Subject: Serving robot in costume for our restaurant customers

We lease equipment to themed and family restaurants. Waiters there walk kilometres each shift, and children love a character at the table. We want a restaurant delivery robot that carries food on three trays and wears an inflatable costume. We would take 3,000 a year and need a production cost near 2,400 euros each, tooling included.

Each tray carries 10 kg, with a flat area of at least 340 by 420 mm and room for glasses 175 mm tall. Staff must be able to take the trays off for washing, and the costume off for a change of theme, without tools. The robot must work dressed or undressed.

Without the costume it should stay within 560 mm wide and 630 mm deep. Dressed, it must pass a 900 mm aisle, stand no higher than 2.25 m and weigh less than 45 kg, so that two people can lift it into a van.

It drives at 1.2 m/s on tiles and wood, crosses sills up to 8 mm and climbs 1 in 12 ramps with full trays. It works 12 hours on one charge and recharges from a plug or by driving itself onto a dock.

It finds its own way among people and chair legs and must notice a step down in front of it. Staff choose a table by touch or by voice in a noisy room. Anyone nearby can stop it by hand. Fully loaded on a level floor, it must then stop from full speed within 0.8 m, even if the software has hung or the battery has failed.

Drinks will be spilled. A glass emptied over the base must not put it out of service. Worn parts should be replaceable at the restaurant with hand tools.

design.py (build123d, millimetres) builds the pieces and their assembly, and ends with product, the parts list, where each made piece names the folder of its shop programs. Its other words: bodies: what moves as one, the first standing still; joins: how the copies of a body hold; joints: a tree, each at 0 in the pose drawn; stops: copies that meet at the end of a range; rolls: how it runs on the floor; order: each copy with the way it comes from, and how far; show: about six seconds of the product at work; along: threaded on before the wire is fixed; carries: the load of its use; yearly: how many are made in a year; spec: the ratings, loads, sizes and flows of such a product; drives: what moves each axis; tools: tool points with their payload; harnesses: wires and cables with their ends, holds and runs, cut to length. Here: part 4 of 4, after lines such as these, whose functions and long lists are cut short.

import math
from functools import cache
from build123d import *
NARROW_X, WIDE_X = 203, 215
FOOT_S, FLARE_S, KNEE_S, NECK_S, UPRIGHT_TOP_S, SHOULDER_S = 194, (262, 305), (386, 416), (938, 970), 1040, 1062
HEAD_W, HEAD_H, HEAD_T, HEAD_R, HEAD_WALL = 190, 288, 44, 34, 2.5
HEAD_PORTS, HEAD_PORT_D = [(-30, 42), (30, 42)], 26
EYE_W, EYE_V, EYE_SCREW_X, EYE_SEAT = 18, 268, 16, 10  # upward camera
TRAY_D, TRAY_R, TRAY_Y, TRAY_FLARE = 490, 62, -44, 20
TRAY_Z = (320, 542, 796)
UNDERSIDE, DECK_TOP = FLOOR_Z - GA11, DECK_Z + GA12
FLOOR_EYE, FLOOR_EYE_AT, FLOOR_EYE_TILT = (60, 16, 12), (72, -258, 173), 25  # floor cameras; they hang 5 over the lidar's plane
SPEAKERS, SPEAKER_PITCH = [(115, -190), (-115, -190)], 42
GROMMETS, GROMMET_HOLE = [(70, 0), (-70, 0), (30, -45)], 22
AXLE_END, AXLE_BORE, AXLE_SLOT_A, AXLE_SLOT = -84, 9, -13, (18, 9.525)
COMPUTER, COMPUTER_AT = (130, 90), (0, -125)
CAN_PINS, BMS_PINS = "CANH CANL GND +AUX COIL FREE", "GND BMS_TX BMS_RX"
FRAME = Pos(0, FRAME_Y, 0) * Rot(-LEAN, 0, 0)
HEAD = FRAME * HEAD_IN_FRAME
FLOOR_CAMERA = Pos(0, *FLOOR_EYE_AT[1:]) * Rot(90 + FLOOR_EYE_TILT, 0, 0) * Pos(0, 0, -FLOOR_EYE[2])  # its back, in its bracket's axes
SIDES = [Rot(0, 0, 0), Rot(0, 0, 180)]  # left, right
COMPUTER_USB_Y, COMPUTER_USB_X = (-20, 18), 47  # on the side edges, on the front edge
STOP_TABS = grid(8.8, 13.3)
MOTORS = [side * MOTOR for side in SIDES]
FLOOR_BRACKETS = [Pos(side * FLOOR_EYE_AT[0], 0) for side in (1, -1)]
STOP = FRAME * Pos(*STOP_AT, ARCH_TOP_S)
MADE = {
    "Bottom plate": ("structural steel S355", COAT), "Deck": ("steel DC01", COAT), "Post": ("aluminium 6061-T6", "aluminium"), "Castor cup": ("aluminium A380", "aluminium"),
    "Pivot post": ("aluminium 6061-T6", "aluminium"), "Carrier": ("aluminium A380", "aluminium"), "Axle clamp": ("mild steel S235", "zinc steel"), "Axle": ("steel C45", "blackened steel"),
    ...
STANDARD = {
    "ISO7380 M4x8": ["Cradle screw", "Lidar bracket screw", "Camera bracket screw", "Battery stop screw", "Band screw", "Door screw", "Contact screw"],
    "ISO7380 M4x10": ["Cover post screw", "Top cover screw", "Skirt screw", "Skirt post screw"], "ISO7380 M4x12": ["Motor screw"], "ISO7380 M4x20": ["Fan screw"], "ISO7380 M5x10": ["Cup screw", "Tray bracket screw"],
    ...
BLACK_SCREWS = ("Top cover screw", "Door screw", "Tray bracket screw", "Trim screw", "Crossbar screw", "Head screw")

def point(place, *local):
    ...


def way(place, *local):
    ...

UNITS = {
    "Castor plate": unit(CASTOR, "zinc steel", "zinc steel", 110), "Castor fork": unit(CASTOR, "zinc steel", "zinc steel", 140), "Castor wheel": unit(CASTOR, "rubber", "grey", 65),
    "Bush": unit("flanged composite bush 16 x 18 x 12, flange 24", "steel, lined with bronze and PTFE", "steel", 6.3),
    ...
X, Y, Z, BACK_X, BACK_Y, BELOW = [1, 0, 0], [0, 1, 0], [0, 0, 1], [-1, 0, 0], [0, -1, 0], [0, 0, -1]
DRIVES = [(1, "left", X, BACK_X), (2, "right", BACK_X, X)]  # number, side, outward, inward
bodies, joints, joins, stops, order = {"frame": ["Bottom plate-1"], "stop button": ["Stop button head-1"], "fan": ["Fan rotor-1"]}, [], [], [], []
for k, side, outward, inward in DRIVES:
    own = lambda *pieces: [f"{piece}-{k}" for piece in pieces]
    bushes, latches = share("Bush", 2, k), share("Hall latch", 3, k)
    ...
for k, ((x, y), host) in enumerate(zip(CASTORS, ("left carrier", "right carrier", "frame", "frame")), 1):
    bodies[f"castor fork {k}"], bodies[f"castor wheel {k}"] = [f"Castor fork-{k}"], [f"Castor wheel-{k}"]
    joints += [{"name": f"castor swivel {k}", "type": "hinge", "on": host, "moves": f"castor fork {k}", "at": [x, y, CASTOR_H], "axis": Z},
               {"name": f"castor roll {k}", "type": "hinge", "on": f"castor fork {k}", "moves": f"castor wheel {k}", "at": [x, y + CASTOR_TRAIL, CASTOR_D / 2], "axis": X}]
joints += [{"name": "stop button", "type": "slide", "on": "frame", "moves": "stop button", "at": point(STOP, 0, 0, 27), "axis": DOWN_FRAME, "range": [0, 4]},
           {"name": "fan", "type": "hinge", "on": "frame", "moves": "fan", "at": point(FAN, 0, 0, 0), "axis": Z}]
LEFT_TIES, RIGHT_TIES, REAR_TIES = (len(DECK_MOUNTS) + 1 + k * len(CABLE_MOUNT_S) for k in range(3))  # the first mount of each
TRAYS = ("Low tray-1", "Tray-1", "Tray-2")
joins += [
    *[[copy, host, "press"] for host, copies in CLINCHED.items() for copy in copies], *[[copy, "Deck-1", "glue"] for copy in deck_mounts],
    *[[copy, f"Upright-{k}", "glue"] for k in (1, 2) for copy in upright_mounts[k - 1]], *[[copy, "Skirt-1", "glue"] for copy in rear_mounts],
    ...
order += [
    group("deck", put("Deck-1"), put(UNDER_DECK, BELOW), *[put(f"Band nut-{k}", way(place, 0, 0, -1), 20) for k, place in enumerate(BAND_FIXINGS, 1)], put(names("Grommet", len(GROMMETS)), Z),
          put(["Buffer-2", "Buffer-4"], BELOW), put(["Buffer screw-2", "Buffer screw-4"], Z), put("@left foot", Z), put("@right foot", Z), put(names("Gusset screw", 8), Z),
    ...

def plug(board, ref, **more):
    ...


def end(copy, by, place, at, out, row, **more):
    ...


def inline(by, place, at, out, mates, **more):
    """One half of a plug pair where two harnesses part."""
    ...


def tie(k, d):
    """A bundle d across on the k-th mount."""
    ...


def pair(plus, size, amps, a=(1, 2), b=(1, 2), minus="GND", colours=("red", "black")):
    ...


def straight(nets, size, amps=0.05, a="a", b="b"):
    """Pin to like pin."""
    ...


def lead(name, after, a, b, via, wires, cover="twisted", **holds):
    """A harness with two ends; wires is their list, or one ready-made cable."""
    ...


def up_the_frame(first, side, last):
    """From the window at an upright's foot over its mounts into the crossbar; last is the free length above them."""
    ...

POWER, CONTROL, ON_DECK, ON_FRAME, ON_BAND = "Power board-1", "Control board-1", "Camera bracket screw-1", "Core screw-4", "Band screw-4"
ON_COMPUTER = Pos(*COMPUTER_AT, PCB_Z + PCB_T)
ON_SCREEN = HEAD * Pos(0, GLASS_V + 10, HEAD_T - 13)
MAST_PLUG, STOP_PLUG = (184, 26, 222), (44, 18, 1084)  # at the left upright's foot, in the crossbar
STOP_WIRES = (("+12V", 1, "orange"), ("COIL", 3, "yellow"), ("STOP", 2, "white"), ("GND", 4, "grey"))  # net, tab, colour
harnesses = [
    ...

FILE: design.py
    lead("Mast lead", ON_DECK, plug(POWER, "J9"), inline("Micro-Fit 2x3", Location(), MAST_PLUG, Y, "Head harness.a"), [95, [42, 84, 214], "t1", 55, "t2", 90, [178, 62, 212]],
         [*pair("+12V", "AWG22", 0.7), *[[net, f"a.{k}", f"b.{k}", f"AWG24 {colour}", 0.07] for k, (net, _, colour) in enumerate(STOP_WIRES, 3)]], "braid", t1=tie(1, 4.9), t2=tie(2, 4.9)),
    {"name": "Head harness", "after": ON_FRAME,
     "ends": {"a": inline("Micro-Fit 2x3", Location(), MAST_PLUG, BACK_Y, "Mast lead.b"), "b": end("Touchscreen-1", "JST XH 2", ON_SCREEN, (30, -35, 0), BACK_Y, X),
              "stop": inline("Micro-Fit 2x2", FRAME, STOP_PLUG, X, "Stop button lead.a")},
     "holds": {**{f"t{k}": tie(k, 4.9) for k in range(LEFT_TIES, RIGHT_TIES)}, "fork": {"at": point(FRAME, 80, 5, 1086), "along": BACK_X}},
     "runs": [{"via": ["a", 135, *up_the_frame(LEFT_TIES, 1, 350), "fork"], "cover": "braid"}, ["fork", 33, "stop"],
              {"via": ["fork", 175, point(HEAD, 38, 38, -18), point(HEAD, *HEAD_PORTS[1], 2), point(HEAD, 48, 62, 24), "b"], "cover": "braid"}],
     "wires": [*pair("+12V", "AWG22", 0.7), *[[net, f"a.{k + 2}", f"stop.{k}", f"AWG24 {colour}", 0.07] for k, (net, _, colour) in enumerate(STOP_WIRES, 1)]]},
    lead("Stop button lead", "Stop button contacts-1", inline("Micro-Fit 2x2", FRAME, STOP_PLUG, BACK_X, "Head harness.stop", after="@cap"),  # soldered on the bench
         end("Stop button contacts-1", "solder", STOP, (0, 0, -34), BELOW, X, pins={str(k): point(STOP, *tab, -34) for k, tab in enumerate(STOP_TABS, 1)}),
         [145, point(FRAME, 13, 25, 1078), point(FRAME, 50, 32, 1072), point(FRAME, 94, 25, 1080)], [[net, f"a.{k}", f"b.{tab}", f"AWG24 {colour}", 0.07] for k, (net, tab, colour) in enumerate(STOP_WIRES, 1)]),
    lead("Screen cable", ON_FRAME, end("Computer-1", "USB-C", ON_COMPUTER, (-COMPUTER[0] / 2 - 1, COMPUTER_USB_Y[1], 2), BACK_X, Y), end("Touchscreen-1", "USB-C", ON_SCREEN, (-30, -35, 0), BACK_Y, X),
         [54, "t3", 215, [-178, -62, 212], [-183, -30, 219], *up_the_frame(RIGHT_TIES, -1, 495), point(FRAME, -70, 14, 1088), point(HEAD, *HEAD_PORTS[0], -8), point(HEAD, -32, 58, 22)],
         {"kind": "USB cable", "d": 4, "amps": 0.1}, "braid", **{f"t{k}": tie(k, 4.6) for k in (3, *range(RIGHT_TIES, REAR_TIES))}),
    lead("Microphone lead", "Mic screw-1", plug("Mic board-1", "J1"), end("Touchscreen-1", "JST GH 4", ON_SCREEN, (40, 35, 0), Y, X, keyed="either port serves"),
         [90, point(HEAD, 40, 245, 16)], straight("+5V D- D+ GND", "AWG28", 0.1)),
    lead("Upward camera lead", "Upward camera screw-1", end("Upward camera-1", "lead", HEAD, (0, EYE_V - 7, EYE_W), BACK_Y, X), end("Touchscreen-1", "JST GH 4", ON_SCREEN, (-20, 35, 0), Y, X, keyed="either port serves"),
         [120, point(HEAD, -20, 238, 16), point(HEAD, -48, 222, 18), point(HEAD, -30, 204, 26)], straight("+5V D- D+ GND", "AWG28", 0.2)),
]

for (k, side, _, _), turn, motor, (can, speaker), speaker_at in zip(DRIVES, SIDES, MOTORS, (("J2", "J5"), ("J3", "J6")), SPEAKERS):
    driver, sign, letter = f"Driver board-{k}", 3 - 2 * k, side[0].upper()
    harnesses += [
        {"name": f"{side.title()} motor cable", "after": f"Hall screw-{2 * k}",
         "ends": {"coils": end(f"Stator winding-{k}", "lead", motor, (-36, 0, -14), X, Y), "hall": plug(f"Hall board-{k}", "J1"),
                  "phases": plug(driver, "J2", after=ON_DECK, fitted_in_place=True), "sensors": plug(driver, "J3", after=ON_DECK, fitted_in_place=True)},
         "holds": {"slot": {"at": point(motor, 0, 0, -22), "along": way(motor, *BELOW)}, "seal": {"by": f"Cable bush-{k}", "at": point(motor, 0, 0, AXLE_END + 3), "along": way(motor, *BELOW)},
                   "fork": {"at": point(turn, *GROMMETS[0], DECK_TOP + 20), "along": Z}},
         "runs": [["coils", 40, point(motor, -11, 0, -13), "slot"], ["hall", 32, point(motor, 11, 0, -14), "slot"],
                  {"via": ["slot", 59, "seal", 155, point(turn, 90, 0, 100), point(turn, 84, 0, 140), "fork"], "cover": "braid"},
                  ["fork", 60, point(turn, 76, 8, 232), "phases"], ["fork", 50, point(turn, 79, -10, 220), "sensors"]],
         "wires": [*straight("U V W", "AWG18 silicone", 6, "coils", "phases"), *straight("+3V3 GND HALL1 HALL2 HALL3 ENC_A ENC_B", "AWG28 silicone", 0.03, "hall", "sensors")]},
        lead(f"{side.title()} CAN lead", ON_DECK, plug(CONTROL, can), plug(driver, "J4"), ([82, [62, 35, 224]], [105, [-56, -22, 228]])[k - 1], straight(CAN_PINS, "AWG26", 0.07)),
        lead(f"{side.title()} speaker lead", ON_DECK, plug(CONTROL, speaker), end(f"Speaker-{k}", "solder", Pos(*speaker_at, DECK_TOP), (0, 26, 11), Y, X, pitch=10),
             [108, [sign * 40, -22, 214], [sign * 66, -48, 204], "tie", 108, [sign * 102, -108, 208]], pair(f"SPK_{letter}+", "AWG24", 0.7, minus=f"SPK_{letter}-"), tie=tie(6 + k, 2.6)),
        lead(f"{side.title()} floor camera cable", ON_DECK, end("Computer-1", "USB-C", ON_COMPUTER, (sign * COMPUTER_USB_X, -COMPUTER[1] / 2 - 1, 2), BACK_Y, X, keyed="either port serves"),
             end(f"Floor camera-{k}", "lead", FLOOR_BRACKETS[k - 1] * FLOOR_CAMERA, (sign * FLOOR_EYE[0] / 2, 2, FLOOR_EYE[2] / 2), [sign, 0, 0], Y),
             [80, [sign * 66, -216, 195], "tie", 140, [sign * 132, -244, 184]], {"kind": "USB cable", "d": 2.8, "amps": 0.25}, None, tie=tie(9 + k, 2.8)),
    ]

product = {
    "name": "Three-tray serving robot with inflatable figure",
    "yearly": 3000,
    "pieces": {
        **{name: {"folder": name.lower().replace(" ", "_"), "material": material, "finish": finish} for name, (material, finish) in MADE.items()},
        **{name: {"bought": size, **({"finish": "blackened steel"} if name in BLACK_SCREWS else {})} for size, uses in STANDARD.items() for name in uses},
        **UNITS,
    },
    "bodies": bodies,
    "joins": joins,
    "joints": joints,
    "stops": stops,
    # Direct drive: 139 rpm on a 165 mm tyre is 1.2 m/s. Laden, up 5 degrees at 0.5 m/s2, each wheel needs 4.5 N m and a friction of 0.32 (0.23 at a steady speed).
    # The tyres bear 44% of the weight at any load: from rest they take the front castors over 5 mm at a friction of 0.4, and over 10 mm at 0.6 and 8.4 N m.
    # The controller brakes at 1.3 m/s2 (0.55 m, friction 0.33); all castors stay down to 2.1 m/s2. The peak is an estimate
    "drives": [{"joint": f"{side} wheel", "by": [f"Stator core-{k}", f"Magnet ring-{k}"], "rated": 6.5, "peak": 13, "speed": 834, "brake": False} for k, side, _, _ in DRIVES],
    "rolls": {"along": BACK_Y, "wheels": [*[[f"{side} wheel", f"Tyre-{k}"] for k, side, _, _ in DRIVES], *[[f"castor roll {k}", f"Castor wheel-{k}"] for k in range(1, 5)]]},
    "tools": [{"on": copy, "at": [0, TRAY_Y, z], "payload_kg": 10} for copy, z in zip(TRAYS, TRAY_Z)],
    "carries": [{"on": [copy], "newtons": 100} for copy in TRAYS],
    "harnesses": harnesses,
    "order": order,
    "show": [
        {"move": {"roll": 700}, "seconds": 2},
        {"move": {f"castor swivel {k}": 180 for k in range(1, 5)}, "seconds": 0.8},
        {"move": {"roll": 0}, "seconds": 2},
        {"move": {"stop button": 4}, "seconds": 0.4},
    ],
    # The pushes prove the frame, which meets no more: laden, the robot tips at 123 N sideways on the crossbar and 66 N forward on the head
    "spec": {"grams": 39750, "volts": 25.2, "watts": 53, "run_hours": 12,
             "loads": [{"on": "Upright-1", "newtons": 125, "way": BACK_X, "at": point(FRAME, NARROW_X, 0, UPRIGHT_TOP_S)},
                       {"on": "Head shell-1", "newtons": 75, "way": BACK_Y, "at": point(HEAD, 0, HEAD_H - 20, 0)}]},
}
